**Background**

We supply machine builders, who fit our cylinders into their own clamping, inserting and positioning stations. Air cylinders can't control position, speed and force together. We need an electric linear actuator: a servo-driven rod cylinder of size 100 that bolts on where an air cylinder would go.

**Goals**

- Stroke of 200 mm.
- Thrust of 2,100 N continuous and 6.4 kN peak, in both directions.
- Speed of 333 mm/s.
- Moves a separately guided load of 200 kg, level, at 1 m/s².
- Bears 200 N across the rod's tip at full stroke.
- Returns to a position within 0.05 mm.
- Survives a run into either end at full speed.
- Works six double strokes a minute, one shift a day. It can be regreased without dismantling.

**Constraints**

- 500 a year. Factory cost no more than €1,500, motor included.
- Front mounting: four M10 internal threads on an 89 mm square, as in ISO 15552, size 100. Rod thread: M20 x 1.5, external.
- Takes the 8 mm T-slot switches that our customers already stock.
- With the rod in, no more than 650 mm long over the rod thread, 320 mm high and 180 mm wide, without cable plugs.
- No more than 25 kg.
- Runs from a 230 V servo drive for motors of 1 kW. The drive stands in the customer's cabinet.
- Dry indoor use, IP40. Level mounting only; it need not hold a load without power.

---

**Turning 1 kW into thrust**

1. **A ball screw of 10 mm lead.** At 85% efficiency, 2,100 N needs 2,100 x 0.010 / (2π x 0.85) = 3.9 Nm, and 6.4 kN needs 12 Nm. A 1 kW servo gives 4 Nm rated and 12 Nm peak. A sliding screw at about 40% efficiency would need 8.4 Nm continuously. A 5 mm lead would halve the torque but need 4,000 rpm for 333 mm/s; I limit a rolled 32 mm screw to 2,000 rpm. At 10 mm that gives 333 mm/s.

2. **Rolled, with a preloaded nut.** The brief asks for repeatability, not absolute accuracy over the stroke. A C7 rolled screw therefore serves, and the cost aim rules out a ground one.

**Fitting the motor into 650 mm**

3. **Motor above the barrel, its body reaching forward.** In line, the locknut's end (543 mm behind the retracted tip), the motor's 57 mm shaft and its 128 mm body already add up to 728 mm. Folded back, the actuator is 602 mm long. A motor beside the barrel would make it 282 mm wide.

4. **A 1:1 toothed belt.** Gears would need lubrication and add backlash. Two T5 pulleys of 40 teeth with zero-backlash gaps and a 505 mm belt set the centres at (505 - 200) / 2 = 152.5 mm. Peak pull is 12 Nm / 31.8 mm = 377 N; I estimate that the 25 mm belt bears about 410 N. That margin is small and rests on my estimate: the belt maker must confirm it before release, or the belt must be wider.

**Keeping rod and nut straight**

5. **A 50 mm hollow rod.** It must swallow the 32 mm screw, so its bore is 38 mm. The weakest section is the thread relief, 42.7 mm over the 38 mm bore: 6,409 N / 298 mm² = 21.5 MPa. An acetal sleeve on the screw's free tip slides in the honed bore and steadies it.

6. **A dry bush in front, a banded carrier behind.** At full stroke the tip is 322 mm ahead of the bush's middle, and the carrier's bands are centred 90 mm behind it. A side load of 200 N puts 200 x 412 / 90 = 916 N on the bush, or 0.46 MPa over 50 x 40 mm. The PTFE lining needs no grease. The aluminium carrier runs on two PTFE bands in the barrel's 90 mm bore.

7. **Two acetal keys stop the nut turning.** Each takes 12 Nm / (2 x 47 mm) = 128 N at peak. The 0.3 mm of play in their grooves and 0.1 mm in their pockets allow about 0.5° of twist, or 0.014 mm of rod travel.

**Carrying 6.4 kN without a visible bearing housing**

8. **The bearing block sits inside the barrel.** Two 7205 B bearings, back to back, take thrust both ways. When the rod pushes, the block bears on the belt housing, whose four M10 screws pull on the barrel. When it pulls, six M6 screws hold the block: 6,409 / (6 x 20.1 mm²) = 53 MPa.

9. **Collar bolts hold the cap and offer the customer's threads.** Each has an M10 thread inside its head, so the machine's screws pull almost directly on the barrel: 1.6 kN a bolt at peak, or 28 MPa. The cap is 80 mm deep, to keep bush and wiper behind the mounting face. A 40 mm cap with the 55 mm bush in a 66 mm nose would need the customer's flanges bored out, and would put the stud's start 70 mm from that face instead of the standard's 51. The 55 mm pilot is a steel ring of its own, because the 58 mm wiper goes in from the front. It is pressed into the cap, and the machine's face then keeps its flange there.

**Ending the stroke softly**

10. **5 mm of reserve, then polyurethane.** I estimate 31 J in drive and payload at full speed. Peak torque, 7.5 kN at the screw's lead, stops that in about 4 mm. If the control fails, the bumpers should squash by about 5 mm in front and 4 mm behind, with some 13 and 19 kN.

**Tensioning a belt under a 5 kg motor**

11. **The motor slides; one screw lifts it.** Its screws pass through slots in the housing into a steel nut plate. An M6 jack screw raises both until each strand pulls 190 N. The free run, 0.1525 m at 0.0594 kg/m, then sounds at √(190 / 0.0594) / 0.305 = 185 Hz, so a fitter can set it by ear or phone. The motor drops 3 mm to let the belt on, and the screw pulley has no flanges.

**Cables and earth**

12. **No cable moves with the rod.** Power and encoder cables end at two sockets on the motor. Anodising insulates, so serrated washers and a short lead carry earth from motor to nut plate to barrel.

**Making 500 a year**

- Barrel: 6063-T6 extrusion, which gives bore, key grooves, switch slots and screw channels together. Only its ends, grease port and threads are machined.
- Belt housing and cover: milled from 6061-T6 plate. Casting dies would be spread over only 500 sets a year, against the cost aim. The pockets have 8.5 mm corner radii for the cutter.
- Cap, carrier, bearing block: turned from 6061-T6, then milled or drilled. The block's spigots, bearing seat and thread share one chucking, to stay concentric.
- Rod: honed tube, turned true to its bore, ground and hard chromed.
- Rod end, collar bolts, pilot ring, retainer ring, spacer: turned from C45; the spacer is hardened and ground, because the shaft seal runs on it.
- Keys and tip support: machined acetal. Bumpers: cut or turned from polyurethane tube.
- Nut plate: laser-cut S235. Jack block: sawn S235 bar.
- Bought: motor with encoder, screw and nut, bearings, pulleys, belt, bush, bands, wiper, seal, breather, fasteners.

**Assembly and service**

1. Fit keys, magnet and bands to the carrier; bolt it to the nut, which stays on its screw.
2. Load the block with dowel, bumper, bearings and sealed retainer. Slide it on to the screw; add spacer and locknut.
3. Add tip support, rod and rod end. Slide everything into the barrel from behind.
4. Load the cap with bush, wiper, pilot ring, bumper and breather. Fit it over the rod and tighten the collar bolts.
5. Bolt on the housing with nut plate and jack, then the screw pulley.
6. Mount the motor loosely, with its pulley already on, connect earth, lay on the belt, tension it and tighten.
7. Close the cover, then fit jam nut and grease plug.

For greasing, move the rod 40 mm out: the nut's nipple then stands under the port in the barrel's top. It takes an angled needle nozzle, because the motor's tail hangs about 46 mm above the port. The belt is reached by removing six cover screws.

**Check against the brief**

- Stroke: met, 200 mm.
- Thrust: to be tested. Calculation gives 2,136 N continuous and 6,409 N peak at an assumed 85% efficiency, so any further friction in belt, seals or guides could use up the margin: a loss of 2% leaves 2,093 and 6,281 N, both missed. The motor then needs more torque, such as the 4.8 Nm of 1 kW at 2,000 rpm. The belt's own margin at peak is 9%.
- Speed: met, 333 mm/s.
- 200 kg at 1 m/s²: met; with the drive's inertia it acts like 2 x 31 J / (0.333 m/s)² = 560 kg, so it needs 560 N plus guide friction, of 2,136 N.
- Side load: met in bush load: 0.46 MPa x 0.333 m/s = 0.15 MPa m/s, of about 1.8 for such linings. Wear is to be tested.
- Repeatability: to be tested; the keys use 0.014 of the 0.05 mm.
- End impact: to be tested. The belt may jump a tooth if peak torque stays on, so the drive's travel limits remain necessary. That torque also adds about 6.4 J per mm of squash to the 31 J; whether the bumpers then bottom is still to be worked out.
- Duty: to be tested, at 240 screw turns a minute on average; the life of nut and bearings must first be calculated from their load ratings. Regreasing: met.
- Volume: served by extrusion, turning and milling. Cost: not costed; the rolled screw, belt and milled case serve it. Quotes must settle it against the €1,500.
- Mounting and rod threads: met, M10 on an 89 mm square and M20 x 1.5. Bolting on unchanged where an air cylinder would go: met in pilot and rod, missed in the screws. The pilot is 55 mm. With the rod in, its shoulder stands 131 mm in front of the barrel, so the 40 mm stud starts 131 - 80 = 51 mm from the mounting face, as in the standard. The M10 threads start about 8 mm inside the collar bolts, so longer screws may be needed. A question to the buyer: may the mounting screws be 8 mm longer?
- Switches: met for fit. Sensing is to be tested; the carrier's magnet lies under the open top slot. One top slot is closed by the cap and takes drop-in switches only.
- Size: met, 602 x 282 x 161 mm.
- Mass: to be weighed. I estimate 23.8 kg, close to the limit of 25 kg. The deep cap, with its long bolts and rod, costs about 1.3 kg of that.
- 230 V, 1 kW: met by the motor. A question to the buyer: does the drive give 15 A at peak and read this encoder?
- IP40: to be tested.
- Level use: met. With no brake, the screw can be driven backward when power is off.

design.py (build123d, millimetres) builds the pieces and their assembly, and ends with product, the parts list, where each made piece names the folder of its shop programs. Its other words: bodies: what moves as one, the first standing still; joins: how the copies of a body hold; joints: a tree, each at 0 in the pose drawn; flexible: thin and springy; stops: copies that meet at the end of a range; couples: gears, screws, belts and cables; cables: drawn only; order: each copy with the way it comes from, and how far; show: about six seconds of the product at work; stands: false if it is held, hung or bolted down; mounted: what a wall, door or bench holds; in_place: wound, tied or threaded where it sits; carries: the load of its use; yearly: how many are made in a year; spec: the ratings, loads, sizes and flows of such a product; drives: what moves each axis; tools: tool points with their payload; unit: two parts of one bought reducer or screw. Part 1 of 2:

FILE: design.py
"""Electric rod cylinder, size 100, stroke 200, with a parallel servo motor and a belt drive."""
import math

from build123d import *


# Most pieces have their axis along their own z, which points from the rod end to the belt housing.
# Turned outlines are lists of (diameter, z).

# ---------------------------------------------------------------- axes
AXIS_Z = 62
CENTRES = 152.5  # screw to motor
STROKE, LEAD = 200, 10
RESERVE = 5  # from each end of the stroke to its bumper; the drive brakes from full speed in 4
EXTENDED = 30
LEAD_IN = 0.5
FINE = 1.5  # pitch of all fine threads but the grease port's
RELIEF_W, RELIEF = 3.15, 2.3  # their relief groove: width, and less on the diameter
SLIP = 0.04  # clearance of spigots
BUMPER_PRESS, BARB, BARB_RAMP, BARB_L = 0.1, 0.6, 1.5, 2  # the rim of a bumper's recess bites into it
TAP_DRILL = {4: 3.3, 5: 4.2, 6: 5, 8: 6.8, 10: 8.5}
PITCH = {4: 0.7, 5: 0.8, 6: 1, 8: 1.25, 10: 1.5}
CLEAR = {4: 4.5, 5: 5.5, 6: 6.6, 8: 9, 10: 11}
CAP_HEAD = {4: (7, 3), 5: (8.5, 4), 6: (10, 5), 8: (13, 6), 10: (16, 8)}  # ISO 4762: head, key

# ---------------------------------------------------------------- barrel
WIDTH, CORNER_R, BARREL_L = 110, 5, 346
BOLT_SQUARE, BOLT_M = 89, 10  # ISO 15552, size 100
BOLT_THREAD_L, CHANNEL_D = 26, 6.5  # the screw channels are extruded small, and drilled to size and place
BORE = 90  # as extruded and drawn: it guides the carrier
SEAT_D, SEAT_GAP = 94, 0.2  # bored at each end for cap and bearing block, so much deeper than they reach
GROOVE_W, GROOVE_TO = 12, 50  # the guide keys run here
SLOT_PITCH, SLOT_W, SLOT_DEPTH = 31, 5.3, 7  # for 8 mm T-slot cylinder switches
SLOT_INNER_W, SLOT_LIP = 6.5, 2
BARREL_WALL, CHANNEL_R, VOID_R = 4, 10, 2  # hollow corners
PORT_X, PORT_M, PORT_PITCH, PORT_PLUG_L = 242, 8, 1, 8  # grease port, for DIN 906

# ---------------------------------------------------------------- front cap
CAP_T = 80  # bush and wiper lie behind the mounting face
NOSE_D, NOSE_L, NOSE_BORE = 54.8, 8, 51.5  # the pilot ring: 55 d11, as in ISO 15552
NOSE_FLANGE_D, NOSE_FLANGE_T, NOSE_SEAT_L = 68, 3.9, 4  # its flange stays just below the cap's face
NOSE_MOUTH = 55.5  # room for the wiper's lip
NOSE_Z, WIPER_Z = -CAP_T - NOSE_L, NOSE_SEAT_L - CAP_T
SPIGOT_L = 4
ROD_D = 50
WIPER_D, WIPER_W, WIPER_LIP = 58, 5, 3
BUSH_D, BUSH_L, BUSH_Z, BUSH_PRESS = 55, 40, -69, 0.04  # PTFE-lined wrapped bush, ISO 3547
BUSH_BORE = ROD_D + 0.05  # it closes by as much when it is pressed in
CAP_THROAT, CAP_RELIEF = 52, 56
CAP_WELL_Z = -18  # the barrel's bore goes on into the cap: the bumper bulges here, and the carrier follows it in
# Drive and payload hold 31 J at full speed. That squeezes the front bumper by 5 of its 9 mm of travel, with 13 kN.
FRONT_BUMPER_D, FRONT_BUMPER_WALL, FRONT_BUMPER_L, FRONT_BUMPER_Z = 76, 8, 20, -24
BREATHER_X, BREATHER_HEAD_D, BREATHER_HEAD_H = -12.5, 13, 3
BREATHER_SEAT_D = 13.5
G18_D, G18_PITCH, G18_DRILL, G18_L = 9.73, 0.907, 8.8, 6  # G1/8
BREATHER_THREAD_TO = (WIDTH - BORE) / 2 + 3
COLLAR_SEAT_D, COLLAR_D, COLLAR_KEY = 19.5, 18.8, 14
COLLAR_L, COLLAR_SHANK_L = 72, 27
COLLAR_KEY_L, COLLAR_PILOT_D, COLLAR_PILOT_L, COLLAR_THREAD_TO, COLLAR_RUN_OUT = 6, 14.5, 7, 25, 4
PILOT_RING = [(NOSE_FLANGE_D + BUSH_PRESS - 2 * LEAD_IN, 0), (NOSE_FLANGE_D + BUSH_PRESS, -LEAD_IN),
              (NOSE_FLANGE_D + BUSH_PRESS, -NOSE_FLANGE_T), (NOSE_D, -NOSE_FLANGE_T), (NOSE_D, NOSE_Z - WIPER_Z + 1),
              (NOSE_D - 2, NOSE_Z - WIPER_Z), (NOSE_BORE, NOSE_Z - WIPER_Z), (NOSE_BORE, -NOSE_FLANGE_T), (NOSE_MOUTH, 0)]
CAP_SPIGOT = [(SEAT_D - SLIP, 0), (SEAT_D - SLIP, SPIGOT_L - LEAD_IN), (SEAT_D - SLIP - 2 * LEAD_IN, SPIGOT_L)]
CAP_WELL = [(BORE + 2 * LEAD_IN, SPIGOT_L), (BORE, SPIGOT_L - LEAD_IN), (BORE, CAP_WELL_Z)]
CAP_WIPER_SEAT = [(NOSE_FLANGE_D + 2 * LEAD_IN, -CAP_T), (NOSE_FLANGE_D, LEAD_IN - CAP_T), (NOSE_FLANGE_D, WIPER_Z),
                  (WIPER_D + 2 * LEAD_IN, WIPER_Z), (WIPER_D, WIPER_Z + LEAD_IN), (WIPER_D, WIPER_Z + WIPER_W),
                  (CAP_THROAT, WIPER_Z + WIPER_W)]
CAP_BORE = [(CAP_THROAT, BUSH_Z), (BUSH_D, BUSH_Z), (BUSH_D, BUSH_Z + BUSH_L), (CAP_RELIEF, BUSH_Z + BUSH_L + 1),
            (CAP_RELIEF, FRONT_BUMPER_Z)]
CAP_RECESS = (FRONT_BUMPER_D, CAP_WELL_Z, FRONT_BUMPER_Z)  # diameter, mouth, floor

# ---------------------------------------------------------------- ball nut (DIN 69051) and carrier
SCREW_D, BALL_D, BALL_CIRCLE = 32, 5, 33
NUT_D, NUT_L, NUT_FLANGE_D, NUT_FLANGE_T, NUT_FLATS = 50, 62, 80, 13, 62
NUT_CIRCLE, NUT_M, NUT_ANGLES, NUT_THREAD_L = 65, 8, (45, 90, 135, 225, 270, 315), 20
NUT_TURN = 22.5  # brings the flange's grease hole to the top
NUT_BODY_L = NUT_L - NUT_FLANGE_T
NIPPLE_M, NIPPLE_L, NIPPLE_FLATS, NIPPLE_HEAD_H, NIPPLE_THREAD_L = 6, 6.5, 7, 3, 8  # DIN 3405 A
CARRIER_D, CARRIER_L = BORE - 1, 74
ROD_M, ROD_THREAD_L, ROD_PILOT_L = 45, 18, 5
BAND_W, BAND_T, BAND_PLAY, BAND_Z = 9.7, 1.5, 0.3, (10, 60)
BAND_GROOVE_W, BAND_ROOT_D = 10, BORE - BAND_PLAY - 2 * BAND_T
KEY_W, KEY_L, KEY_H, KEY_M = GROOVE_W - 0.3, 34, 11, 4
KEY_FLOOR, KEY_Z = GROOVE_TO - 0.5 - KEY_H, (sum(BAND_Z) + BAND_GROOVE_W) / 2
KEY_PLAY, KEY_GRIP, KEY_SEAT_D, KEY_THREAD_L = 0.1, 4, 8, 7.5
MAGNET_D, MAGNET_T, MAGNET_SEAT_D, MAGNET_SEAT_L = 10, 6, 10.2, 6.5
MAGNET_CIRCLE, MAGNET_ANGLE = 72, 73  # under a top slot
VENT_D, VENT_Z = 5, CARRIER_L - NUT_BODY_L
CARRIER_X = FRONT_BUMPER_Z + FRONT_BUMPER_L + RESERVE + STROKE - EXTENDED
CARRIER_ROD_SEAT = [(ROD_D + 2 * LEAD_IN, 0), (ROD_D, LEAD_IN), (ROD_D, ROD_PILOT_L), (ROD_M, ROD_PILOT_L)]
CARRIER_THREAD_TO = ROD_PILOT_L + ROD_THREAD_L - 1
CARRIER_NUT_SEAT = [(ROD_M, CARRIER_THREAD_TO), (NUT_D, CARRIER_THREAD_TO),
                    (NUT_D, CARRIER_L - LEAD_IN), (NUT_D + 2 * LEAD_IN, CARRIER_L)]

# ---------------------------------------------------------------- rod
ROD_X = -145  # with the rod in, its stud starts 51 in front of the cap, as in ISO 15552
ROD_BORE = 38  # honed cylinder tube, H8
ROD_PLAY, CHROME = 0.04, 0.02  # f7 over its hard chrome
ROD_L = CARRIER_X + ROD_PILOT_L + ROD_THREAD_L - ROD_X
PLUG_M, PLUG_L, PLUG_SEAT_L = 40, 22, 28
END_COLLAR_T, NECK_D, NECK_L, NECK_FLATS = 3, 25, 13, 22
STUD_M, STUD_L = 20, 40  # the M20 x 1.5 of ISO 15552
NECK_Z = -END_COLLAR_T - NECK_L
JAM_NUT_X, JAM_NUT_FLATS, JAM_NUT_T = -180, 30, 10  # it stands free until the user's clevis is locked with it
ROD_OD = ROD_D - ROD_PLAY - 2 * CHROME
ROD_TAIL = [(ROD_OD, ROD_L - ROD_THREAD_L - LEAD_IN), (ROD_OD - 2 * LEAD_IN, ROD_L - ROD_THREAD_L),
            (ROD_M, ROD_L - ROD_THREAD_L), (ROD_M, ROD_L - 1), (ROD_M - 2, ROD_L)]
END_FRONT = [(STUD_M - 3, NECK_Z - STUD_L), (STUD_M, NECK_Z - STUD_L + 1.5), (STUD_M, NECK_Z), (NECK_D - 2, NECK_Z),
             (NECK_D, NECK_Z + 1), (NECK_D, -END_COLLAR_T), (ROD_OD - 2 * LEAD_IN, -END_COLLAR_T),
             (ROD_OD, LEAD_IN - END_COLLAR_T)]
END_PLUG = [(ROD_OD, 0), (PLUG_M, 0), (PLUG_M, PLUG_L - 1), (PLUG_M - 2, PLUG_L)]

# ---------------------------------------------------------------- bearing block and screw
REAR_BUMPER_D, REAR_BUMPER_WALL, REAR_BUMPER_SUNK, REAR_BUMPER_TRAVEL = 50, 7, 5, 10
REAR_BUMPER_L = REAR_BUMPER_SUNK + REAR_BUMPER_TRAVEL + NUT_M  # it reaches in between the nut screws' heads
REAR_COLLAR_D, REAR_COLLAR_T = 76, 9  # the bumper's collar keeps it from buckling, and takes those heads in a hard stop
REAR_COLLAR_Z = REAR_BUMPER_L - REAR_BUMPER_SUNK - REAR_COLLAR_T
REAR_BUMPER_BORE = REAR_BUMPER_D - 2 * REAR_BUMPER_WALL
REAR_BUMPER_NOSE = [(REAR_BUMPER_D, 0), (REAR_BUMPER_D, REAR_COLLAR_Z), (REAR_COLLAR_D, REAR_COLLAR_Z)]
REAR_BUMPER_FOOT = [(REAR_COLLAR_D, REAR_COLLAR_Z + REAR_COLLAR_T), (REAR_BUMPER_D, REAR_COLLAR_Z + REAR_COLLAR_T),
                    (REAR_BUMPER_D, REAR_BUMPER_L)]
REAR_BUMPER_X = CARRIER_X + EXTENDED + RESERVE + CARRIER_L + NUT_FLANGE_T
BLOCK_X = REAR_BUMPER_X + REAR_BUMPER_L - REAR_BUMPER_SUNK
BLOCK_L = BARREL_L - BLOCK_X
BLOCK_WALL, BLOCK_THROAT, BOSS_D, BOSS_L = 9, 34, 66, 16
BLOCK_CIRCLE, BLOCK_M, BLOCK_SCREWS, BLOCK_THREAD_L = 78, 6, 6, 16
BLOCK_DOWEL, BLOCK_DOWEL_L, BLOCK_DOWEL_HOLE = (0, -BLOCK_CIRCLE / 2), 30, 6.2  # it finds the housing before the boss does
BLOCK_DOWEL_SEAT_L, BLOCK_DOWEL_DRILL_L = 12, 14
JOURNAL_D, BEARING_D, BEARING_W, ABUTMENT_D = 25, 52, 15, 45  # 7205
BEARING_X = BLOCK_X + BLOCK_WALL
RETAINER_X = BEARING_X + 2 * BEARING_W
RETAINER_M, RETAINER_L, RETAINER_BORE = 56, 12, 35
PIN_HOLE_D, PIN_HOLE_L, PIN_CIRCLE = 4, 3, 46  # for a face spanner
SEAL_D, SEAL_W = ABUTMENT_D, 7
SPACER_D, SPACER_L = 32, 13
LOCKNUT_D, LOCKNUT_W = 38, 9
LOCKNUT_X = RETAINER_X + SPACER_L
DRIVE_X, DRIVE_D, DRIVE_L = LOCKNUT_X + LOCKNUT_W + 1, 20, 45
TIP_X, TIP_D, TIP_L = 12, 17, 21
SUPPORT_D, SUPPORT_BORE, SUPPORT_L, SUPPORT_PLAY, SUPPORT_EDGE = ROD_BORE - 0.4, TIP_D + 0.1, 16, 0.2, 0.8
CLIP_T, CLIP_GROOVE_D, CLIP_D = 1.3, 12, 23  # DIN 6799
CLIP_X = TIP_X - SUPPORT_L - SUPPORT_PLAY - CLIP_T
BLOCK_THREAD_Z = BLOCK_WALL + 2 * BEARING_W - 3
BLOCK_OUTSIDE = [(SEAT_D - SLIP - 2 * LEAD_IN, 0), (SEAT_D - SLIP, LEAD_IN), (SEAT_D - SLIP, BLOCK_L - LEAD_IN),
                 (SEAT_D - SLIP - 2 * LEAD_IN, BLOCK_L), (BOSS_D - SLIP, BLOCK_L), (BOSS_D - SLIP, BLOCK_L + BOSS_L - 1),
                 (BOSS_D - SLIP - 2, BLOCK_L + BOSS_L)]
BLOCK_RECESS = (REAR_BUMPER_D, 0, REAR_BUMPER_SUNK)  # diameter, mouth, floor
BLOCK_BORE = [(BLOCK_THROAT, REAR_BUMPER_SUNK), (BLOCK_THROAT, BLOCK_WALL - 1), (ABUTMENT_D, BLOCK_WALL - 1), (ABUTMENT_D, BLOCK_WALL),
              (BEARING_D, BLOCK_WALL), (BEARING_D, BLOCK_THREAD_Z - LEAD_IN), (BEARING_D + 2 * LEAD_IN, BLOCK_THREAD_Z),
              (RETAINER_M, BLOCK_THREAD_Z), (RETAINER_M, BLOCK_L + BOSS_L - LEAD_IN),
              (RETAINER_M + 2 * LEAD_IN, BLOCK_L + BOSS_L)]
RETAINER_INSIDE = [(SEAL_D + 2 * LEAD_IN, 0), (SEAL_D, LEAD_IN), (SEAL_D, SEAL_W + LEAD_IN),
                   (RETAINER_BORE, SEAL_W + LEAD_IN), (RETAINER_BORE, RETAINER_L)]

# ---------------------------------------------------------------- belt housing and cover
CASE_W, CASE_H, CASE_DEPTH, CASE_R, CASE_EDGE = 134, 282, 85, 16, 1
CASE_MID = CASE_H / 2 - AXIS_Z
HOUSING_T = 40  # the seam to the cover
COVER_T = CASE_DEPTH - HOUSING_T
CASE_WALL, HOUSING_FLOOR, COVER_FLOOR, POCKET_R = 6, BOSS_L, 6, 8.5
RIM, SIDE_SCREW_PITCH, COVER_M = 6, 142, 6
COVER_THREAD_L, LUG_R = 18, 7
NOTCH_W, NOTCH_DEPTH = 19, 9
NOTCH_LUG_R = NOTCH_W / 2 + 3
DOWEL_D = 6
DOWEL_L, DOWEL_SLIP, DOWEL_SLOT = 45, 0.03, 1.5  # they guide the cover over 4 mm, one of them in a slot
DOWEL_PRESS, DOWEL_GRIP, DOWEL_FREE_D = 0.02, 12, 6.5  # tight next to the joint face only
DOWEL_SEAT_L, DOWEL_DRILL = DOWEL_L - HOUSING_T + 1, DOWEL_D - 0.2
DOWEL_DRILL_L = DOWEL_SEAT_L + 2
COVER_SCREWS = [*((s * (CASE_W / 2 - RIM), CASE_MID + t * SIDE_SCREW_PITCH / 2) for s in (-1, 1) for t in (-1, 1)),
                *((0, CASE_MID + t * (CASE_H / 2 - RIM)) for t in (-1, 1))]
DOWELS = [(s * (CASE_W / 2 - RIM), CASE_MID) for s in (-1, 1)]
WASHER_D, WASHER_BORE, WASHER_T = 12, 6.4, 1.6
LOCK_WASHER = {4: (8, 4.3, 0.5), 8: (15, 8.4, 0.8)}  # DIN 6798 A: outside, bore, thickness

# ---------------------------------------------------------------- nut plate and belt tensioner
SLACKEN, TIGHTEN = 3, 2  # the motor's travel in its slots
PULLEY_WINDOW = 72
PLATE_W, PLATE_FOOT, PLATE_R, PLATE_T, PLATE_BITE_R, PLATE_WAIST = 112, 60, 8, 9.53, 50, 46
GUIDE_D, GUIDE_L, GUIDE_M, GUIDE_THREAD_L, GUIDE_HEAD_D, GUIDE_HEAD_H, GUIDE_KEY = 8, 10, 6, 11, 13, 5.5, 4  # ISO 7379
GUIDE_PITCH, GUIDE_DROP, GUIDE_PLAY = 40, 47, 0.3
GUIDES = [(s * GUIDE_PITCH / 2, CENTRES - GUIDE_DROP) for s in (-1, 1)]
JACK_M, JACK_L, JACK_FLATS, JACK_HEAD_H, JACK_NUT_T, JACK_AXIS = 6, 30, 10, 4, 5.2, 6.5  # ISO 4017, ISO 4032
JACK_BLOCK_L, JACK_BLOCK_W, JACK_BLOCK_H = 36, 16, 12
JACK_BLOCK_M, JACK_BLOCK_PITCH, JACK_BLOCK_THREAD_L = 5, 22, 10
JACK_BLOCK_Y = CENTRES - PLATE_FOOT - SLACKEN - 1 - JACK_BLOCK_W / 2
JACK_BLOCK_SCREWS = [(s * JACK_BLOCK_PITCH / 2, JACK_BLOCK_Y) for s in (-1, 1)]
SPANNER_ROOM_L, SPANNER_ROOM_W, SPANNER_ROOM_DEPTH = 40, 16.5, 7  # in the floor, under the jack screw's head and nut
SPANNER_ROOM_Y = JACK_BLOCK_Y - (JACK_BLOCK_W + SPANNER_ROOM_W) / 2

# ---------------------------------------------------------------- earth lead from nut plate to barrel
BOND_M, BOND_THREAD_L, BOND_LEAD_D, BOND_ANGLE = 4, 10, 3.4, 15
BARREL_BOND, PLATE_BOND = (0, (SEAT_D + WIDTH) / 4), (42, -27)
TERMINAL_D, TERMINAL_HOLE, TERMINAL_T, TERMINAL_L = 8, 4.3, 0.8, 12  # DIN 46234
CRIMP_BORE, CRIMP_L = 2.3, 5
CRIMP_R = CRIMP_BORE / 2 + TERMINAL_T

# ---------------------------------------------------------------- belt drive, T5 profile
TEETH, BELT_PITCH, BELT_W, BELT_BACK = 40, 5, 25, 1
BELT_TOOTH_H, BELT_TOOTH_W = 1.2, 2.65
BELT_L = 2 * CENTRES + TEETH * BELT_PITCH
PULLEY_D, PULLEY_W, FLANK_ANGLE, GAP_DEPTH, TOOTH_TIP_R = 62.85, 27, 20, 1.25, 0.6  # DIN 7721, gaps as wide as the belt's teeth
FLANGE_D, FLANGE_T = 67, 1.5
HUB_D, STUB_L = 40, 3
SET_M, SET_L, SET_Z = 5, 6, -STUB_L - 5
SHAFT_KEY, SHAFT_KEY_L, SHAFT_KEY_SUNK, HUB_KEYWAY = 6, 36, 3.5, 2.8  # DIN 6885 A
TEETH_X = DRIVE_X + STUB_L
SCREW_HUB_L = 11

# ---------------------------------------------------------------- servo motor
MOTOR_W, MOTOR_FLANGE_T, MOTOR_FLANGE_D, MOTOR_L = 120, 10, 153, 95
MOTOR_CIRCLE, MOTOR_M = 130, 8  # the nearest catalogue flange, IEC 60072 FF130 with its pilot of 110
MOTOR_FLAT, MOTOR_NOTCH = 38, 42  # where the corner notches begin and end
MOTOR_GROOVES = [(29, 76), (24.5, 60), (20, 45), (15.5, 30)]  # from the middle, length
TIE_SCREW, LID_SCREW = (-32, 54), (23.5, 44)  # one of four each
LID_W, LID_T, LID_CORNER = 102, 9, 26
LID_WASHER_D, LID_WASHER_BORE, LID_WASHER_T = 9, 5.3, 1
DOME_D, DOME_H, CROWN_D, CROWN_H = 88, 17, 58, 7
LID_BOX = [(20, 25), (-44, -5), (-44, -27), (-34, -37), (27, -37), (38, -26), (38, 23)]  # the square lower half of the dome
POWER_Z, POWER_PAD, POWER_PAD_R, POWER_FOOT_H, POWER_PAD_H = -72, 43, 11, 8, 14
POWER_SOCKET = dict(square=34, holes=26, screw=3, shell=27, neck=8, length=20, pins=4, pin=2.4)
SIGNAL_Y, SIGNAL_Z, SIGNAL_PAD, SIGNAL_FACE = -15, -113, 23, 51
SIGNAL_SOCKET = dict(square=22, holes=16, screw=2.5, shell=14, neck=2, length=9, pins=7, pin=0.8)
SOCKET_T = 2.5
PILOT_D, PILOT_L, SHAFT_D, SHAFT_L, SHOULDER_Z = 110, 4, 22, 57, 6
STATOR_D, STATOR_BORE, STACK_Z, STACK_L, WINDING_L = 104, 62, -56, 32, 10
SLOT_MOUTH = 3  # the stator's slots are open to the air gap
SHIELD_T, TAIL_D, TAIL_BEARING_D, TAIL_BEARING_W = 6, 15, 35, 11
ENCODER_D, ENCODER_L, ENCODER_SHAFT_D, BOARD_T = 44, 14, 9, 1.6
EARTH_STUD, EARTH_M, EARTH_L = (-36, -10), 4, 5
SCREW_KEY_X, MOTOR_KEY_Z = DRIVE_X + DRIVE_L - 2 - SHAFT_KEY_L / 2, SHAFT_L - 3 - SHAFT_KEY_L / 2
PILOT_SEAT_W, PILOT_SEAT_L = PILOT_D + 0.1, PILOT_L + 1
FRONT_BEARING_Z, TAIL_BEARING_Z = -BEARING_W - 2, -MOTOR_L + 3
MOTOR_HUB_L = DRIVE_X - BARREL_L - SHOULDER_Z
MOTOR_SQUARE = MOTOR_CIRCLE / math.sqrt(2)

UP = (Align.CENTER, Align.CENTER, Align.MIN)
DOWN = (Align.CENTER, Align.CENTER, Align.MAX)


# ================================================================ helpers
def square(side, y=0):
    return [(s * side / 2, y + t * side / 2) for s, t in ((1, 1), (-1, 1), (-1, -1), (1, -1))]


def on_circle(d, angles):
    return [(d / 2 * math.cos(math.radians(a)), d / 2 * math.sin(math.radians(a))) for a in angles]


def pinwheel(x, y):
    return [(x, y), (-y, x), (-x, -y), (y, -x)]


BOLTS = square(BOLT_SQUARE)
MOTOR_SCREWS = square(MOTOR_SQUARE, CENTRES)
NUT_HOLES = on_circle(NUT_CIRCLE, [angle + NUT_TURN for angle in NUT_ANGLES])
MAGNET_AT = on_circle(MAGNET_CIRCLE, [MAGNET_ANGLE])[0]
BLOCK_HOLES = on_circle(BLOCK_CIRCLE, range(0, 360, 360 // BLOCK_SCREWS))
PIN_HOLES = on_circle(PIN_CIRCLE, range(0, 360, 90))


def half_section(outline):
    """The face that is revolved about z."""
    return Face(Wire.make_polygon([(d / 2, 0, z) for d, z in outline]))


def shaft(d, z0, z1, edge=LEAD_IN):
    return [(d - 2 * edge, z0), (d, z0 + edge), (d, z1 - edge), (d - 2 * edge, z1)]


def bore(d, z0, z1, edge=LEAD_IN):
    return [(d + 2 * edge, z0), (d, z0 + edge), (d, z1 - edge), (d + 2 * edge, z1)]


def barbed_recess(d, mouth, floor):
    """A bumper's seat, from its mouth to its floor"""
    ramp, barb = (mouth + math.copysign(depth, floor - mouth) for depth in (BARB_RAMP, BARB_L))
    return [(d + 2 * LEAD_IN, mouth), (d - 2 * BARB, ramp), (d - 2 * BARB, barb), (d - BUMPER_PRESS, barb), (d - BUMPER_PRESS, floor)]


def ring(outer, inner, z0, z1):
    return half_section([(outer, z0), (outer, z1), (inner, z1), (inner, z0)])


def drilled(d, depth):
    """A blind hole down from z = 0, with the point of a 140 degree drill."""
    return Solid.revolve(half_section([(0, 0), (d, 0), (d, -depth), (0, -depth - point(d))]), 360, Axis.Z)


def point(d):
    return d / 2 * math.tan(math.radians(20))


def drill_depth(m, length):
    return length + 2 * PITCH[m]


def tapped(m, length):
    """A blind tapped hole down from z = 0."""
    return drilled(TAP_DRILL[m], drill_depth(m, length)).fuse(Solid.make_cylinder(m / 2, length, Plane.XY.offset(-length)))


def top_plane(height, z):
    """On a piece's upper side, looking out."""
    return Plane((0, height, z), x_dir=(0, 0, 1), z_dir=(0, 1, 0))


def side_plane(x, z, y=0):
    """On a piece's left or right side, looking out."""
    return Plane((x, y, z), x_dir=(0, 0, 1), z_dir=(math.copysign(1, x), 0, 0))


# ================================================================ barrel and front cap
def barrel_section():
    with BuildSketch() as voids:
        Rectangle(WIDTH - 2 * BARREL_WALL, WIDTH - 2 * BARREL_WALL)
        Circle(BORE / 2 + BARREL_WALL, mode=Mode.SUBTRACT)
        for angle in (0, 90):
            Rectangle(WIDTH, SLOT_PITCH + SLOT_INNER_W + 2 * BARREL_WALL, rotation=angle, mode=Mode.SUBTRACT)
            Rectangle(2 * WIDTH, BARREL_WALL, rotation=angle + 45, mode=Mode.SUBTRACT)
        with Locations(*BOLTS):
            Circle(CHANNEL_R, mode=Mode.SUBTRACT)
        fillet(voids.vertices(), VOID_R)
    with BuildSketch() as section:
        RectangleRounded(WIDTH, WIDTH, CORNER_R)
        Circle(BORE / 2, mode=Mode.SUBTRACT)
        RectangleRounded(2 * GROOVE_TO, GROOVE_W, 0.5, mode=Mode.SUBTRACT)
        with PolarLocations(WIDTH / 2, 4), GridLocations(0, SLOT_PITCH, 1, 2):
            Rectangle(SLOT_DEPTH, SLOT_W, mode=Mode.SUBTRACT)
        with PolarLocations((WIDTH - SLOT_DEPTH - SLOT_LIP) / 2, 4), GridLocations(0, SLOT_PITCH, 1, 2):
            RectangleRounded(SLOT_DEPTH - SLOT_LIP, SLOT_INNER_W, 0.5, mode=Mode.SUBTRACT)
        with Locations(*BOLTS):
            Circle(CHANNEL_D / 2, mode=Mode.SUBTRACT)
        add(voids.sketch, mode=Mode.SUBTRACT)
    return section.sketch


def make_barrel():
    section = barrel_section()
    with BuildPart() as barrel:
        extrude(section, BARREL_L)
        for z, way, depth in ((0, 1, SPIGOT_L + SEAT_GAP), (BARREL_L, -1, BLOCK_L + SEAT_GAP)):
            seat = [(0, 0), (SEAT_D + 2 * LEAD_IN, 0), (SEAT_D, LEAD_IN), (SEAT_D, depth), (BORE + 2 * LEAD_IN, depth),
                    (BORE - 2 * LEAD_IN, depth + 2 * LEAD_IN), (0, depth + 2 * LEAD_IN)]
            revolve(half_section([(d, z + way * along) for d, along in seat]), Axis.Z, mode=Mode.SUBTRACT)
            with Locations(Plane.XY.offset(z)), Locations(*BOLTS):
                Cylinder(TAP_DRILL[BOLT_M] / 2, 2 * drill_depth(BOLT_M, BOLT_THREAD_L), mode=Mode.SUBTRACT)
                Cylinder(BOLT_M / 2, 2 * BOLT_THREAD_L, mode=Mode.SUBTRACT)
        with Locations(top_plane(WIDTH / 2, PORT_X)):
            Cylinder(PORT_M / 2, WIDTH / 2, align=DOWN, mode=Mode.SUBTRACT)
        with Locations((*BARREL_BOND, BARREL_L)):
            add(tapped(BOND_M, BOND_THREAD_L), mode=Mode.SUBTRACT)
    return barrel.part


def make_front_cap():
    with BuildSketch() as t_slot:
        Rectangle(SLOT_W, SLOT_DEPTH, align=(Align.CENTER, Align.MIN))
        Rectangle(SLOT_INNER_W, SLOT_DEPTH - SLOT_LIP, align=(Align.CENTER, Align.MIN))
    floor = WIDTH / 2 - SLOT_DEPTH
    with BuildPart() as cap:
        with BuildSketch():
            RectangleRounded(WIDTH, WIDTH, CORNER_R)
            # The switches slide in from the front: both slots run through the sides and the underside, one through the top.
            with PolarLocations(0, 3, 90, 270), Locations((-SLOT_PITCH / 2, floor), (SLOT_PITCH / 2, floor)):
                add(t_slot.sketch, mode=Mode.SUBTRACT)
            with Locations((SLOT_PITCH / 2, floor)):
                add(t_slot.sketch, mode=Mode.SUBTRACT)
        extrude(amount=-CAP_T)
        revolve(half_section([(0, 0), *CAP_SPIGOT, (0, SPIGOT_L)]), Axis.Z)
        revolve(half_section([(0, -CAP_T), *CAP_WIPER_SEAT, *CAP_BORE, *(CAP_WELL + barbed_recess(*CAP_RECESS))[::-1],
                              (0, SPIGOT_L)]), Axis.Z, mode=Mode.SUBTRACT)
        with Locations(Plane.XY.offset(-CAP_T)), Locations(*BOLTS):
            Cylinder(COLLAR_SEAT_D / 2, COLLAR_L, align=UP, mode=Mode.SUBTRACT)
            Cylinder(CLEAR[BOLT_M] / 2, CAP_T, align=UP, mode=Mode.SUBTRACT)
        # The breather's passage opens beside the bumper, into the barrel's air.
        with Locations(top_plane(WIDTH / 2, BREATHER_X)):
            Cylinder(BREATHER_SEAT_D / 2, BREATHER_HEAD_H, align=DOWN, mode=Mode.SUBTRACT)
            Cylinder(G18_D / 2, BREATHER_THREAD_TO, align=DOWN, mode=Mode.SUBTRACT)
    return cap.part


COLLAR_HEAD = shaft(COLLAR_D, -COLLAR_L, 0, 0.3)
COLLAR_SHANK = [(BOLT_M, 0), (BOLT_M, COLLAR_SHANK_L - 1), (BOLT_M - 2, COLLAR_SHANK_L)]


def make_collar_bolt():
    """Holds the cap, and has the M10 mounting thread of ISO 15552 under its hexagon socket."""
    with BuildPart() as bolt:
        revolve(half_section([(0, -COLLAR_L), *COLLAR_HEAD, *COLLAR_SHANK, (0, COLLAR_SHANK_L)]), Axis.Z)
        with Locations(Plane((0, 0, -COLLAR_L), z_dir=(0, 0, -1))):
            add(tapped(BOLT_M, COLLAR_THREAD_TO), mode=Mode.SUBTRACT)
            add(drilled(COLLAR_PILOT_D, COLLAR_PILOT_L), mode=Mode.SUBTRACT)
        with BuildSketch(Plane.XY.offset(-COLLAR_L)):
            RegularPolygon(COLLAR_KEY / 2, 6, major_radius=False)
        extrude(amount=COLLAR_KEY_L, mode=Mode.SUBTRACT)
    return bolt.part


def make_sleeve(outer, inner, length, edge=LEAD_IN):
    with BuildPart() as sleeve:
        revolve(half_section(shaft(outer, 0, length, edge) + bore(inner, 0, length, edge)[::-1]), Axis.Z)
    return sleeve.part


def make_ring(outer, inner, length):
    with BuildPart() as plain:
        revolve(ring(outer, inner, 0, length), Axis.Z)
    return plain.part


def make_nose_bush():
    """Its lining needs no grease; the butt joint is left out"""
    return make_sleeve(BUSH_D + BUSH_PRESS, BUSH_BORE, BUSH_L)


def make_front_bumper():
    return make_ring(FRONT_BUMPER_D, FRONT_BUMPER_D - 2 * FRONT_BUMPER_WALL, FRONT_BUMPER_L)


def make_rear_bumper():
    with BuildPart() as bumper:
        revolve(half_section([(REAR_BUMPER_BORE, 0), *REAR_BUMPER_NOSE, *REAR_BUMPER_FOOT, (REAR_BUMPER_BORE, REAR_BUMPER_L)]), Axis.Z)
    return bumper.part


def make_wiper():
    with BuildPart() as wiper:
        revolve(half_section([(WIPER_D, WIPER_W), (WIPER_D, 0), (ROD_D + 4, 0), (ROD_D + 1.5, -WIPER_LIP),
                              (ROD_OD - 0.4, -WIPER_LIP), (ROD_D + 1.5, 2), (ROD_D + 1.5, WIPER_W)]), Axis.Z)
    return wiper.part


def make_pilot_ring():
    """Centres the cylinder in the machine's flange; the wiper goes in before it"""
    with BuildPart() as pilot:
        revolve(half_section(PILOT_RING), Axis.Z)
    return pilot.part


def make_breather():
    """The air passes through the pores of its head, which is drawn solid"""
    with BuildPart() as breather:
        Cylinder(BREATHER_HEAD_D / 2, BREATHER_HEAD_H, align=UP)
        Cylinder(G18_D / 2, G18_L, align=DOWN)
        Cylinder(3, G18_L, align=DOWN, mode=Mode.SUBTRACT)
        with Locations((0, 0, BREATHER_HEAD_H)):
            Box(9, 1.4, 1.2, align=DOWN, mode=Mode.SUBTRACT)
    return breather.part


# ================================================================ rod and carrier
def make_rod():
    """Both of its threads are drawn up against a shoulder, with thread locker."""
    shoulder = ROD_L - ROD_THREAD_L
    with BuildPart() as rod:
        revolve(half_section([(ROD_OD - 2 * LEAD_IN, 0), (ROD_OD, LEAD_IN), *ROD_TAIL,
                              (ROD_BORE + 2, ROD_L), (ROD_BORE, ROD_L - 1), (ROD_BORE, PLUG_SEAT_L),
                              (PLUG_M, PLUG_SEAT_L), (PLUG_M, LEAD_IN), (PLUG_M + 2 * LEAD_IN, 0)]), Axis.Z)
        revolve(ring(ROD_M, ROD_M - RELIEF, shoulder, shoulder + RELIEF_W), Axis.Z, mode=Mode.SUBTRACT)
    return rod.part


def make_rod_end():
    with BuildPart() as end:
        revolve(half_section([(0, NECK_Z - STUD_L), *END_FRONT, *END_PLUG, (0, PLUG_L)]), Axis.Z)
        revolve(ring(STUD_M, STUD_M - RELIEF, NECK_Z - RELIEF_W, NECK_Z), Axis.Z, mode=Mode.SUBTRACT)
        revolve(ring(PLUG_M, PLUG_M - RELIEF, 0, RELIEF_W), Axis.Z, mode=Mode.SUBTRACT)
        with Locations((0, 0, NECK_Z)), GridLocations(NECK_FLATS + NECK_D, 0, 2, 1):
            Box(NECK_D, NECK_D, NECK_L, align=UP, mode=Mode.SUBTRACT)
    return end.part


def make_carrier():
    with BuildPart() as carrier:
        revolve(half_section(shaft(CARRIER_D, 0, CARRIER_L, 1) + (CARRIER_ROD_SEAT + CARRIER_NUT_SEAT)[::-1]), Axis.Z)
        for z in BAND_Z:
            revolve(ring(BORE, BAND_ROOT_D, z, z + BAND_GROOVE_W), Axis.Z, mode=Mode.SUBTRACT)
        with Locations(Plane.XY.offset(CARRIER_L)), Locations(*NUT_HOLES):
            add(tapped(NUT_M, NUT_THREAD_L), mode=Mode.SUBTRACT)
        for side in (-1, 1):
            with BuildSketch(side_plane(side * KEY_FLOOR, KEY_Z)):
                SlotOverall(KEY_L + KEY_PLAY, KEY_W + KEY_PLAY)
            extrude(amount=KEY_H, mode=Mode.SUBTRACT)
            with Locations(side_plane(side * KEY_FLOOR, KEY_Z)):
                add(tapped(KEY_M, KEY_THREAD_L), mode=Mode.SUBTRACT)
        with Locations(MAGNET_AT):  # its poles lie along the stroke, so that a switch closes once as it passes
            Cylinder(MAGNET_SEAT_D / 2, MAGNET_SEAT_L, align=UP, mode=Mode.SUBTRACT)
        with Locations(top_plane(0, VENT_Z)):  # the hollow rod breathes here, and not through the nut's grease
            Cylinder(VENT_D / 2, CARRIER_D, align=UP, mode=Mode.SUBTRACT)
    return carrier.part


def make_guide_key():
    with BuildPart() as key:
        with BuildSketch():
            SlotOverall(KEY_L, KEY_W)
        extrude(amount=KEY_H)
        chamfer(key.edges().group_by(Axis.Z)[-1], LEAD_IN)
        with Locations((0, 0, KEY_H)):
            CounterBoreHole(CLEAR[KEY_M] / 2, KEY_SEAT_D / 2, KEY_H - KEY_GRIP)
    return key.part


def make_wear_band():
    with BuildPart() as band:
        revolve(ring(BORE - BAND_PLAY, BAND_ROOT_D, 0, BAND_W), Axis.Z, 357)
    return band.part


# ================================================================ ball screw and its bearings
def key_seat(d, z):
    """The room for a parallel key in a shaft."""
    with BuildSketch(top_plane(d / 2 - SHAFT_KEY_SUNK, z)) as seat:
        SlotOverall(SHAFT_KEY_L, SHAFT_KEY)
    return seat.sketch


def make_ball_screw():
    """Bought with its nut, and with its ends machined"""
    seat = key_seat(DRIVE_D, SCREW_KEY_X)
    turn = Helix(LEAD, LEAD, BALL_CIRCLE / 2)
    track = sweep(Plane.XZ * Pos(BALL_CIRCLE / 2, 0) * Circle(BALL_D / 2), turn, is_frenet=True)
    with BuildPart() as screw:
        revolve(half_section([(0, TIP_X - TIP_L), *shaft(TIP_D, TIP_X - TIP_L, TIP_X)[:2], (TIP_D, TIP_X),
                              *shaft(SCREW_D, TIP_X, BEARING_X), (JOURNAL_D, BEARING_X),
                              *shaft(JOURNAL_D, BEARING_X, DRIVE_X)[2:], (DRIVE_D, DRIVE_X),
                              *shaft(DRIVE_D, DRIVE_X, DRIVE_X + DRIVE_L, 1)[2:], (0, DRIVE_X + DRIVE_L)]), Axis.Z)
        with Locations(*((0, 0, z) for z in range(TIP_X - BALL_D, BEARING_X - LEAD - BALL_D, LEAD))):
            add(track, mode=Mode.SUBTRACT)
        revolve(ring(TIP_D, CLIP_GROOVE_D, CLIP_X, CLIP_X + CLIP_T + 0.05), Axis.Z, mode=Mode.SUBTRACT)
        extrude(seat, SHAFT_KEY, mode=Mode.SUBTRACT)
    return screw.part


NIPPLE_PLANE = top_plane(NUT_FLANGE_D / 2, NUT_FLANGE_T / 2)


def make_ball_nut():
    with BuildPart() as nut:
        with BuildSketch():
            Circle(NUT_FLANGE_D / 2)
            Rectangle(NUT_FLATS, 2 * NUT_FLANGE_D, rotation=NUT_TURN, mode=Mode.INTERSECT)
            with Locations(*NUT_HOLES):
                Circle(CLEAR[NUT_M] / 2, mode=Mode.SUBTRACT)
        extrude(amount=NUT_FLANGE_T)
        Cylinder((NUT_D - SLIP) / 2, NUT_BODY_L, align=DOWN)
        chamfer(nut.edges().sort_by(Axis.Z)[0], 1)
        Cylinder(SCREW_D / 2 + 0.05, 2 * NUT_L, mode=Mode.SUBTRACT)
        with Locations(NIPPLE_PLANE):
            Cylinder(NIPPLE_M / 2, NIPPLE_THREAD_L, align=DOWN, mode=Mode.SUBTRACT)
            Cylinder(1.5, NUT_FLANGE_D / 2, align=DOWN, mode=Mode.SUBTRACT)
        for turn in range(3):  # the ball returns' inserts
            with Locations(Rot(0, 0, 60 + 120 * turn) * top_plane(NUT_D / 2 - 1.5, -(turn + 1.5) * LEAD).location):
                Cylinder(6, 2, align=UP, mode=Mode.SUBTRACT)
    return nut.part


def make_grease_nipple():
    """It stands under the barrel's port when the rod is 40 out, and takes an angled needle nozzle"""
    with BuildPart() as nipple:
        with BuildSketch():
            RegularPolygon(NIPPLE_FLATS / 2, 6, major_radius=False)
        extrude(amount=NIPPLE_HEAD_H)
        Cylinder(NIPPLE_M / 2, NIPPLE_L, align=DOWN)
        with Locations((0, 0, NIPPLE_HEAD_H)):
            CounterSinkHole(1, 2.5, counter_sink_angle=120)
    return nipple.part


def make_tip_support():
    return make_sleeve(SUPPORT_D, SUPPORT_BORE, SUPPORT_L, SUPPORT_EDGE)


def make_circlip():
    with BuildPart() as clip:
        revolve(ring(CLIP_D, CLIP_GROOVE_D, 0, CLIP_T), Axis.Z)
        Box(CLIP_D, 0.87 * CLIP_GROOVE_D, CLIP_T, align=(Align.MIN, Align.CENTER, Align.MIN), mode=Mode.SUBTRACT)
    return clip.part


def make_bearing_block():
    with BuildPart() as block:
        revolve(half_section(BLOCK_OUTSIDE + (barbed_recess(*BLOCK_RECESS) + BLOCK_BORE)[::-1]), Axis.Z)
        with Locations(Plane.XY.offset(BLOCK_L)), Locations(*BLOCK_HOLES):
            add(tapped(BLOCK_M, BLOCK_THREAD_L), mode=Mode.SUBTRACT)
        with Locations((*BLOCK_DOWEL, BLOCK_L)):
            add(drilled(DOWEL_DRILL, BLOCK_DOWEL_DRILL_L), mode=Mode.SUBTRACT)
            Cylinder((DOWEL_D - DOWEL_PRESS) / 2, BLOCK_DOWEL_SEAT_L, align=DOWN, mode=Mode.SUBTRACT)
    return block.part


def make_inner_ring(d, outer, width, balls):
    """A ball bearing's inner ring, in one with its balls; cage and contact angle are left out"""
    pitch, ball = (d + outer) / 2, 0.29 * (outer - d)
    with BuildPart() as inner:
        revolve(half_section([(pitch - 0.6 * ball, 0), (pitch - 0.6 * ball, width), *bore(d, 0, width)[::-1]]), Axis.Z)
        with Locations((0, 0, width / 2)), PolarLocations(pitch / 2, balls):
            Sphere(ball / 2)
    return inner.part


def make_outer_ring(d, outer, width):
    pitch, ball = (d + outer) / 2, 0.29 * (outer - d)
    with BuildPart() as race:
        revolve(half_section([*shaft(outer, 0, width), (pitch + 0.6 * ball, width), (pitch + 0.6 * ball, 0)]), Axis.Z)
        with Locations((0, 0, width / 2)):
            Torus(pitch / 2, ball / 2 + 0.02, mode=Mode.SUBTRACT)
    return race.part


def make_retainer_ring():
    """Clamps the outer rings, with thread locker, and carries the seal that keeps grease off the belt."""
    with BuildPart() as retainer:
        revolve(half_section(shaft(RETAINER_M, 0, RETAINER_L, 1) + RETAINER_INSIDE[::-1]), Axis.Z)
        with Locations(Plane.XY.offset(RETAINER_L)), Locations(*PIN_HOLES):
            Cylinder(PIN_HOLE_D / 2, PIN_HOLE_L, align=DOWN, mode=Mode.SUBTRACT)
    return retainer.part


def make_spacer():
    """Hardened and ground: it clamps the inner rings square, and the seal runs on it."""
    return make_sleeve(SPACER_D, JOURNAL_D + SLIP, SPACER_L)


def make_shaft_seal():
    with BuildPart() as seal:
        revolve(half_section([(SEAL_D, 0), (SEAL_D, SEAL_W), (SPACER_D + 1.5, SEAL_W), (SPACER_D - 0.4, 2), (SPACER_D + 1, 1),
                              (SPACER_D + 4, 1), (SPACER_D + 4, SEAL_W - 2), (SEAL_D - 4, SEAL_W - 2), (SEAL_D - 4, 0)]), Axis.Z)
    return seal.part


def make_locknut():
    with BuildPart() as nut:
        revolve(half_section([*shaft(LOCKNUT_D, 0, LOCKNUT_W, 1), (JOURNAL_D, LOCKNUT_W), (JOURNAL_D, 0)]), Axis.Z)
        with PolarLocations(LOCKNUT_D / 2, 4):
            Box(4, 5, LOCKNUT_W, align=UP, mode=Mode.SUBTRACT)
    return nut.part


# ================================================================ belt housing
def case_outline():
    with BuildSketch() as outline:
        with Locations((0, CASE_MID)):
            RectangleRounded(CASE_W, CASE_H, CASE_R)
    return outline.sketch


def case_pocket(lug_r):
    """The room for the belt, with a lug at each screw and dowel"""
    with BuildSketch() as pocket:
        with Locations((0, CASE_MID)):
            Rectangle(CASE_W - 2 * CASE_WALL, CASE_H - 2 * CASE_WALL)
        with Locations(*COVER_SCREWS):
            Circle(lug_r, mode=Mode.SUBTRACT)
        with Locations(*DOWELS):
            Circle(LUG_R, mode=Mode.SUBTRACT)
        fillet(pocket.vertices(), POCKET_R)
    return pocket.sketch


def tension_slot(width, x=0, y=CENTRES):
    """A hole drawn out by the motor's travel"""
    with BuildSketch() as slot:
        with Locations((x, y + (TIGHTEN - SLACKEN) / 2)):
            SlotCenterToCenter(TIGHTEN + SLACKEN, width, rotation=90)
    return slot.sketch


def spanner_room():
    """The jaws of an open spanner swing here while the belt is tensioned"""
    with BuildSketch(Plane.XY.offset(HOUSING_FLOOR)) as room:
        with Locations((0, SPANNER_ROOM_Y)):
            SlotOverall(SPANNER_ROOM_L, SPANNER_ROOM_W)
    return room.sketch


def cover_notch(x, y):
    """Open to the nearest edge."""
    way = Vector(x, 0).normalized() if x else Vector(0, y - CASE_MID).normalized()
    with BuildSketch() as notch:
        with Locations(Vector(x, y) + way * NOTCH_W / 2):
            SlotCenterToCenter(NOTCH_W, NOTCH_W, rotation=0 if x else 90)
    return notch.sketch


def make_belt_housing():
    outline, pocket, room = case_outline(), case_pocket(LUG_R), spanner_room()
    pilot_seat, window = tension_slot(PILOT_SEAT_W), tension_slot(PULLEY_WINDOW)
    screw_slots = [tension_slot(CLEAR[MOTOR_M], x, y) for x, y in MOTOR_SCREWS]
    with BuildPart() as housing:
        extrude(outline, HOUSING_T)
        chamfer(housing.edges().group_by(Axis.Z)[0], CASE_EDGE)
        extrude(pilot_seat, PILOT_SEAT_L, mode=Mode.SUBTRACT)
        Cylinder(BOSS_D / 2, HOUSING_T, align=UP, mode=Mode.SUBTRACT)
        with Locations(BLOCK_DOWEL):
            Hole(BLOCK_DOWEL_HOLE / 2)
        chamfer([e for wire in housing.faces().sort_by(Axis.Z)[0].inner_wires() for e in wire.edges()], LEAD_IN)
        extrude(pocket.moved(Pos(0, 0, HOUSING_FLOOR)), HOUSING_T, mode=Mode.SUBTRACT)
        extrude(room, -SPANNER_ROOM_DEPTH, mode=Mode.SUBTRACT)
        for slot in (window, *screw_slots):
            extrude(slot, HOUSING_FLOOR, mode=Mode.SUBTRACT)
        with Locations(*BOLTS):
            Hole(CLEAR[BOLT_M] / 2)
        with Locations(*BLOCK_HOLES):
            Hole(CLEAR[BLOCK_M] / 2)
        with Locations(*GUIDES):
            Hole(GUIDE_M / 2)
        with Locations(Plane.XY.offset(HOUSING_FLOOR)), Locations(*JACK_BLOCK_SCREWS):
            add(tapped(JACK_BLOCK_M, JACK_BLOCK_THREAD_L), mode=Mode.SUBTRACT)
        with Locations(BARREL_BOND):  # the floor round it is kept bare of anodising
            Hole(CLEAR[BOND_M] / 2)
        with Locations(*DOWELS):
            Cylinder(DOWEL_FREE_D / 2, HOUSING_T - DOWEL_GRIP, align=UP, mode=Mode.SUBTRACT)
        with Locations(Plane.XY.offset(HOUSING_T)):
            with Locations(*COVER_SCREWS):
                CounterBoreHole(TAP_DRILL[COVER_M] / 2, COVER_M / 2, COVER_THREAD_L)
            with Locations(*DOWELS):
                Hole((DOWEL_D - DOWEL_PRESS) / 2)
    return housing.part


def dowel_slot():
    """Drawn out toward the other dowel"""
    with BuildSketch() as slot:
        with Locations(DOWELS[1]):
            SlotCenterToCenter(DOWEL_SLOT, DOWEL_D + DOWEL_SLIP)
    return slot.sketch


def make_belt_cover():
    outline, pocket, slot = case_outline(), case_pocket(NOTCH_LUG_R), dowel_slot()
    notches = [cover_notch(x, y) for x, y in COVER_SCREWS]
    with BuildPart() as cover:
        extrude(outline, COVER_T)
        chamfer(cover.edges().group_by(Axis.Z)[-1], CASE_EDGE)
        extrude(slot, DOWEL_SEAT_L, mode=Mode.SUBTRACT)
        with Locations(DOWELS[0]):
            Cylinder((DOWEL_D + DOWEL_SLIP) / 2, DOWEL_SEAT_L, align=UP, mode=Mode.SUBTRACT)
            add(drilled(DOWEL_DRILL, DOWEL_DRILL_L), rotation=(180, 0, 0), mode=Mode.SUBTRACT)
        chamfer([e for wire in cover.faces().sort_by(Axis.Z)[0].inner_wires() for e in wire.edges()], LEAD_IN)
        extrude(pocket, COVER_T - COVER_FLOOR, mode=Mode.SUBTRACT)
        for notch in notches:
            extrude(notch.moved(Pos(0, 0, COVER_T - NOTCH_DEPTH)), NOTCH_DEPTH, mode=Mode.SUBTRACT)
        with Locations(*COVER_SCREWS):
            Hole(CLEAR[COVER_M] / 2)
    return cover.part


def nut_plate_outline():
    with BuildSketch() as outline:
        with Locations((0, -PLATE_FOOT)):
            RectangleRounded(PLATE_W, PLATE_W / 2 + PLATE_FOOT, PLATE_R, align=(Align.CENTER, Align.MIN))
        with PolarLocations(PLATE_WAIST + PLATE_BITE_R, 3, 0, 270):
            Circle(PLATE_BITE_R, mode=Mode.SUBTRACT)
        Circle(PULLEY_WINDOW / 2, mode=Mode.SUBTRACT)
        with Locations((0, (SLACKEN - TIGHTEN) / 2 - GUIDE_DROP)), GridLocations(GUIDE_PITCH, 0, 2, 1):
            SlotCenterToCenter(SLACKEN + TIGHTEN, GUIDE_D + GUIDE_PLAY, rotation=90, mode=Mode.SUBTRACT)
    return outline.sketch


def make_nut_plate():
    """It slides on two shoulder screws, which keep its threads behind the housing's slots when the motor is off"""
    outline = nut_plate_outline()
    with BuildPart() as plate:
        extrude(outline, PLATE_T)
        with Locations(*square(MOTOR_SQUARE)):
            Hole(MOTOR_M / 2)
        with Locations(PLATE_BOND):
            Hole(BOND_M / 2)
    return plate.part

def make_jack_block():
    """Its screw lifts nut plate and motor until the belt has 190 N a strand (a run then sounds at 185 Hz)"""
    with BuildPart() as block:
        Box(JACK_BLOCK_L, JACK_BLOCK_W, JACK_BLOCK_H, align=UP)
        with GridLocations(JACK_BLOCK_PITCH, 0, 2, 1):
            Hole(CLEAR[JACK_BLOCK_M] / 2)
        with Locations(top_plane(0, JACK_AXIS)):
            Hole(JACK_M / 2)
    return block.part


def make_ring_terminal():
    crimp = Plane.YZ.offset(TERMINAL_L - CRIMP_L)
    with BuildPart() as terminal:
        with BuildSketch():
            Circle(TERMINAL_D / 2)
            Rectangle(TERMINAL_L - CRIMP_L, 2 * CRIMP_R, align=(Align.MIN, Align.CENTER))
            Circle(TERMINAL_HOLE / 2, mode=Mode.SUBTRACT)
        extrude(amount=TERMINAL_T)
        with BuildSketch(crimp), Locations((0, CRIMP_R)):
            Circle(CRIMP_R)
            Circle(CRIMP_BORE / 2, mode=Mode.SUBTRACT)
        extrude(amount=CRIMP_L)
    return terminal.part


# ================================================================ pulleys and belt
def pulley_teeth():
    root_w = BELT_TOOTH_W - 2 * GAP_DEPTH * math.tan(math.radians(FLANK_ANGLE))
    r, mouth_w = PULLEY_D / 2, 2 * BELT_TOOTH_W - root_w
    with BuildSketch() as teeth:
        Circle(r)
        with PolarLocations(r, TEETH):
            Polygon((-GAP_DEPTH, root_w / 2), (-GAP_DEPTH, -root_w / 2), (GAP_DEPTH, -mouth_w / 2), (GAP_DEPTH, mouth_w / 2),
                    align=None, mode=Mode.SUBTRACT)
        fillet([v for v in teeth.vertices() if math.hypot(v.X, v.Y) > r - GAP_DEPTH / 2], TOOTH_TIP_R)
    return teeth.sketch


def set_screw_planes(r):
    return side_plane(r, SET_Z), top_plane(r, SET_Z)


def make_pulley(shaft_d, hub_l, flanged):
    """Bought with its bore, keyway and tapped holes; the belt runs between 0 and PULLEY_W"""
    teeth, start, end = pulley_teeth(), -STUB_L - hub_l, PULLEY_W + STUB_L
    with BuildPart() as pulley:
        extrude(teeth.moved(Pos(0, 0, -FLANGE_T)), PULLEY_W + 2 * FLANGE_T, dir=(0, 0, 1))
        revolve(half_section([(0, start), *shaft(HUB_D, start, end, 0.3), (0, end)]), Axis.Z)
        if flanged:
            with Locations((0, 0, -FLANGE_T), (0, 0, PULLEY_W)):
                Cylinder(FLANGE_D / 2, FLANGE_T, align=UP)
        revolve(half_section([(0, start), *bore(shaft_d, start, end), (0, end)]), Axis.Z, mode=Mode.SUBTRACT)
        with Locations((0, 0, start)):
            Box(shaft_d / 2 + HUB_KEYWAY, SHAFT_KEY, end - start, align=(Align.MIN, Align.CENTER, Align.MIN), mode=Mode.SUBTRACT)
        # One set screw bears on the key, the other on the shaft.
        with Locations(*set_screw_planes(0)):
            Cylinder(SET_M / 2, HUB_D, align=UP, mode=Mode.SUBTRACT)
    return pulley.part


def make_screw_pulley():
    """It has no flanges, so that the slack belt slides on."""
    return make_pulley(DRIVE_D, SCREW_HUB_L, flanged=False)


def make_motor_pulley():
    return make_pulley(SHAFT_D, MOTOR_HUB_L, flanged=True)


def make_belt():
    """Its teeth are drawn on the two free runs only"""
    with BuildPart() as belt:
        with BuildSketch():
            SlotCenterToCenter(CENTRES, PULLEY_D + 2 * BELT_BACK, rotation=90)
            SlotCenterToCenter(CENTRES, PULLEY_D, rotation=90, mode=Mode.SUBTRACT)
            with PolarLocations((PULLEY_D - BELT_TOOTH_H) / 2, 2), GridLocations(0, BELT_PITCH, 1, int(CENTRES / BELT_PITCH) - 3):
                Trapezoid(BELT_TOOTH_W, BELT_TOOTH_H, 90 - FLANK_ANGLE, rotation=90)
        extrude(amount=BELT_W)
    return belt.part


def make_shaft_key():
    with BuildPart() as key:
        with BuildSketch():
            SlotOverall(SHAFT_KEY_L, SHAFT_KEY)
        extrude(amount=SHAFT_KEY)
    return key.part


# ================================================================ servo motor, one bought unit; z = 0 is its mounting face
POWER_PLANE = side_plane(-MOTOR_W / 2 - POWER_PAD_H, POWER_Z)
SIGNAL_PLANE = side_plane(-SIGNAL_FACE, SIGNAL_Z, SIGNAL_Y)


def make_motor_flange():
    with BuildPart() as flange:
        with BuildSketch() as face:
            Rectangle(MOTOR_W, MOTOR_W)
            Circle(MOTOR_FLANGE_D / 2, mode=Mode.INTERSECT)
            fillet(face.vertices(), 6)
        extrude(amount=-MOTOR_FLANGE_T)
        fillet(flange.edges().group_by(Axis.Z)[0], 1)
        revolve(half_section([(0, FRONT_BEARING_Z), (BEARING_D + 8, FRONT_BEARING_Z), (BEARING_D + 8, 0), (PILOT_D, 0),
                              *shaft(PILOT_D, 0, PILOT_L)[2:], (0, PILOT_L)]), Axis.Z)
        with Locations((0, 0, FRONT_BEARING_Z)):
            Cylinder(BEARING_D / 2, BEARING_W, align=UP, mode=Mode.SUBTRACT)
            Cylinder(ABUTMENT_D / 2, BEARING_W + 1, align=UP, mode=Mode.SUBTRACT)
        Hole(JOURNAL_D / 2 + 0.5)
        with Locations(*square(MOTOR_SQUARE)):
            Hole(CLEAR[MOTOR_M] / 2)
        with Locations((0, 0, -MOTOR_FLANGE_T)), Locations(*pinwheel(*TIE_SCREW)):
            Cylinder(2.5, MOTOR_FLANGE_T - 1, align=UP, mode=Mode.SUBTRACT)
    return flange.part


def make_motor_frame():
    half = MOTOR_W / 2
    corner = [(half, MOTOR_FLAT), (MOTOR_NOTCH, MOTOR_FLAT), (MOTOR_FLAT, MOTOR_NOTCH), (MOTOR_FLAT, half)]
    with BuildPart() as frame:
        with BuildSketch(Plane.XY.offset(-MOTOR_L)) as section:
            Polygon(*(pinwheel(*p)[k] for k in range(4) for p in corner), align=None)
            fillet(section.vertices(), 5)
        extrude(amount=MOTOR_L - MOTOR_FLANGE_T)
        fillet(frame.edges().group_by(Axis.Z)[0], 1)
        with BuildSketch(side_plane(-half, POWER_Z)):
            RectangleRounded(POWER_PAD, POWER_PAD, POWER_PAD_R)
        extrude(amount=POWER_FOOT_H)
        fillet(frame.edges().group_by(Axis.X)[0], 3)
        with BuildSketch(POWER_PLANE):
            RectangleRounded(POWER_SOCKET["square"], POWER_SOCKET["square"], 4)
        extrude(amount=-POWER_PAD_H)
        for across, length in MOTOR_GROOVES:
            with Locations((0, half, 3 - MOTOR_L)), GridLocations(2 * across, 0, 2, 1):
                Box(2.4, 3, length, align=UP, mode=Mode.SUBTRACT)
        # The room for the stator and the tail bearing's seat
        floor, hub = SHIELD_T - MOTOR_L, TAIL_BEARING_Z + TAIL_BEARING_W
        revolve(half_section([(0, 0), (STATOR_D, 0), (STATOR_D, floor), (TAIL_BEARING_D + 8, floor), (TAIL_BEARING_D + 8, hub),
                              (TAIL_BEARING_D, hub), (TAIL_BEARING_D, TAIL_BEARING_Z), (TAIL_BEARING_D - 5, TAIL_BEARING_Z),
                              (TAIL_BEARING_D - 5, -MOTOR_L), (0, -MOTOR_L)]), Axis.Z, mode=Mode.SUBTRACT)
        with Locations(*pinwheel(*TIE_SCREW)):
            Hole(2.75)
        with Locations((0, 0, -MOTOR_L)), Locations(*pinwheel(*LID_SCREW)):
            Cylinder(2.5, SHIELD_T - 0.5, align=UP, mode=Mode.SUBTRACT)
        with Locations((*EARTH_STUD, floor)):
            Cylinder(EARTH_M / 2, EARTH_L, align=DOWN, mode=Mode.SUBTRACT)
        with Locations(POWER_PLANE):
            Cylinder(10, POWER_PAD_H + 12, align=DOWN, mode=Mode.SUBTRACT)
            with Locations(*square(POWER_SOCKET["holes"])):
                Cylinder(POWER_SOCKET["screw"] / 2, 6, align=DOWN, mode=Mode.SUBTRACT)
    return frame.part
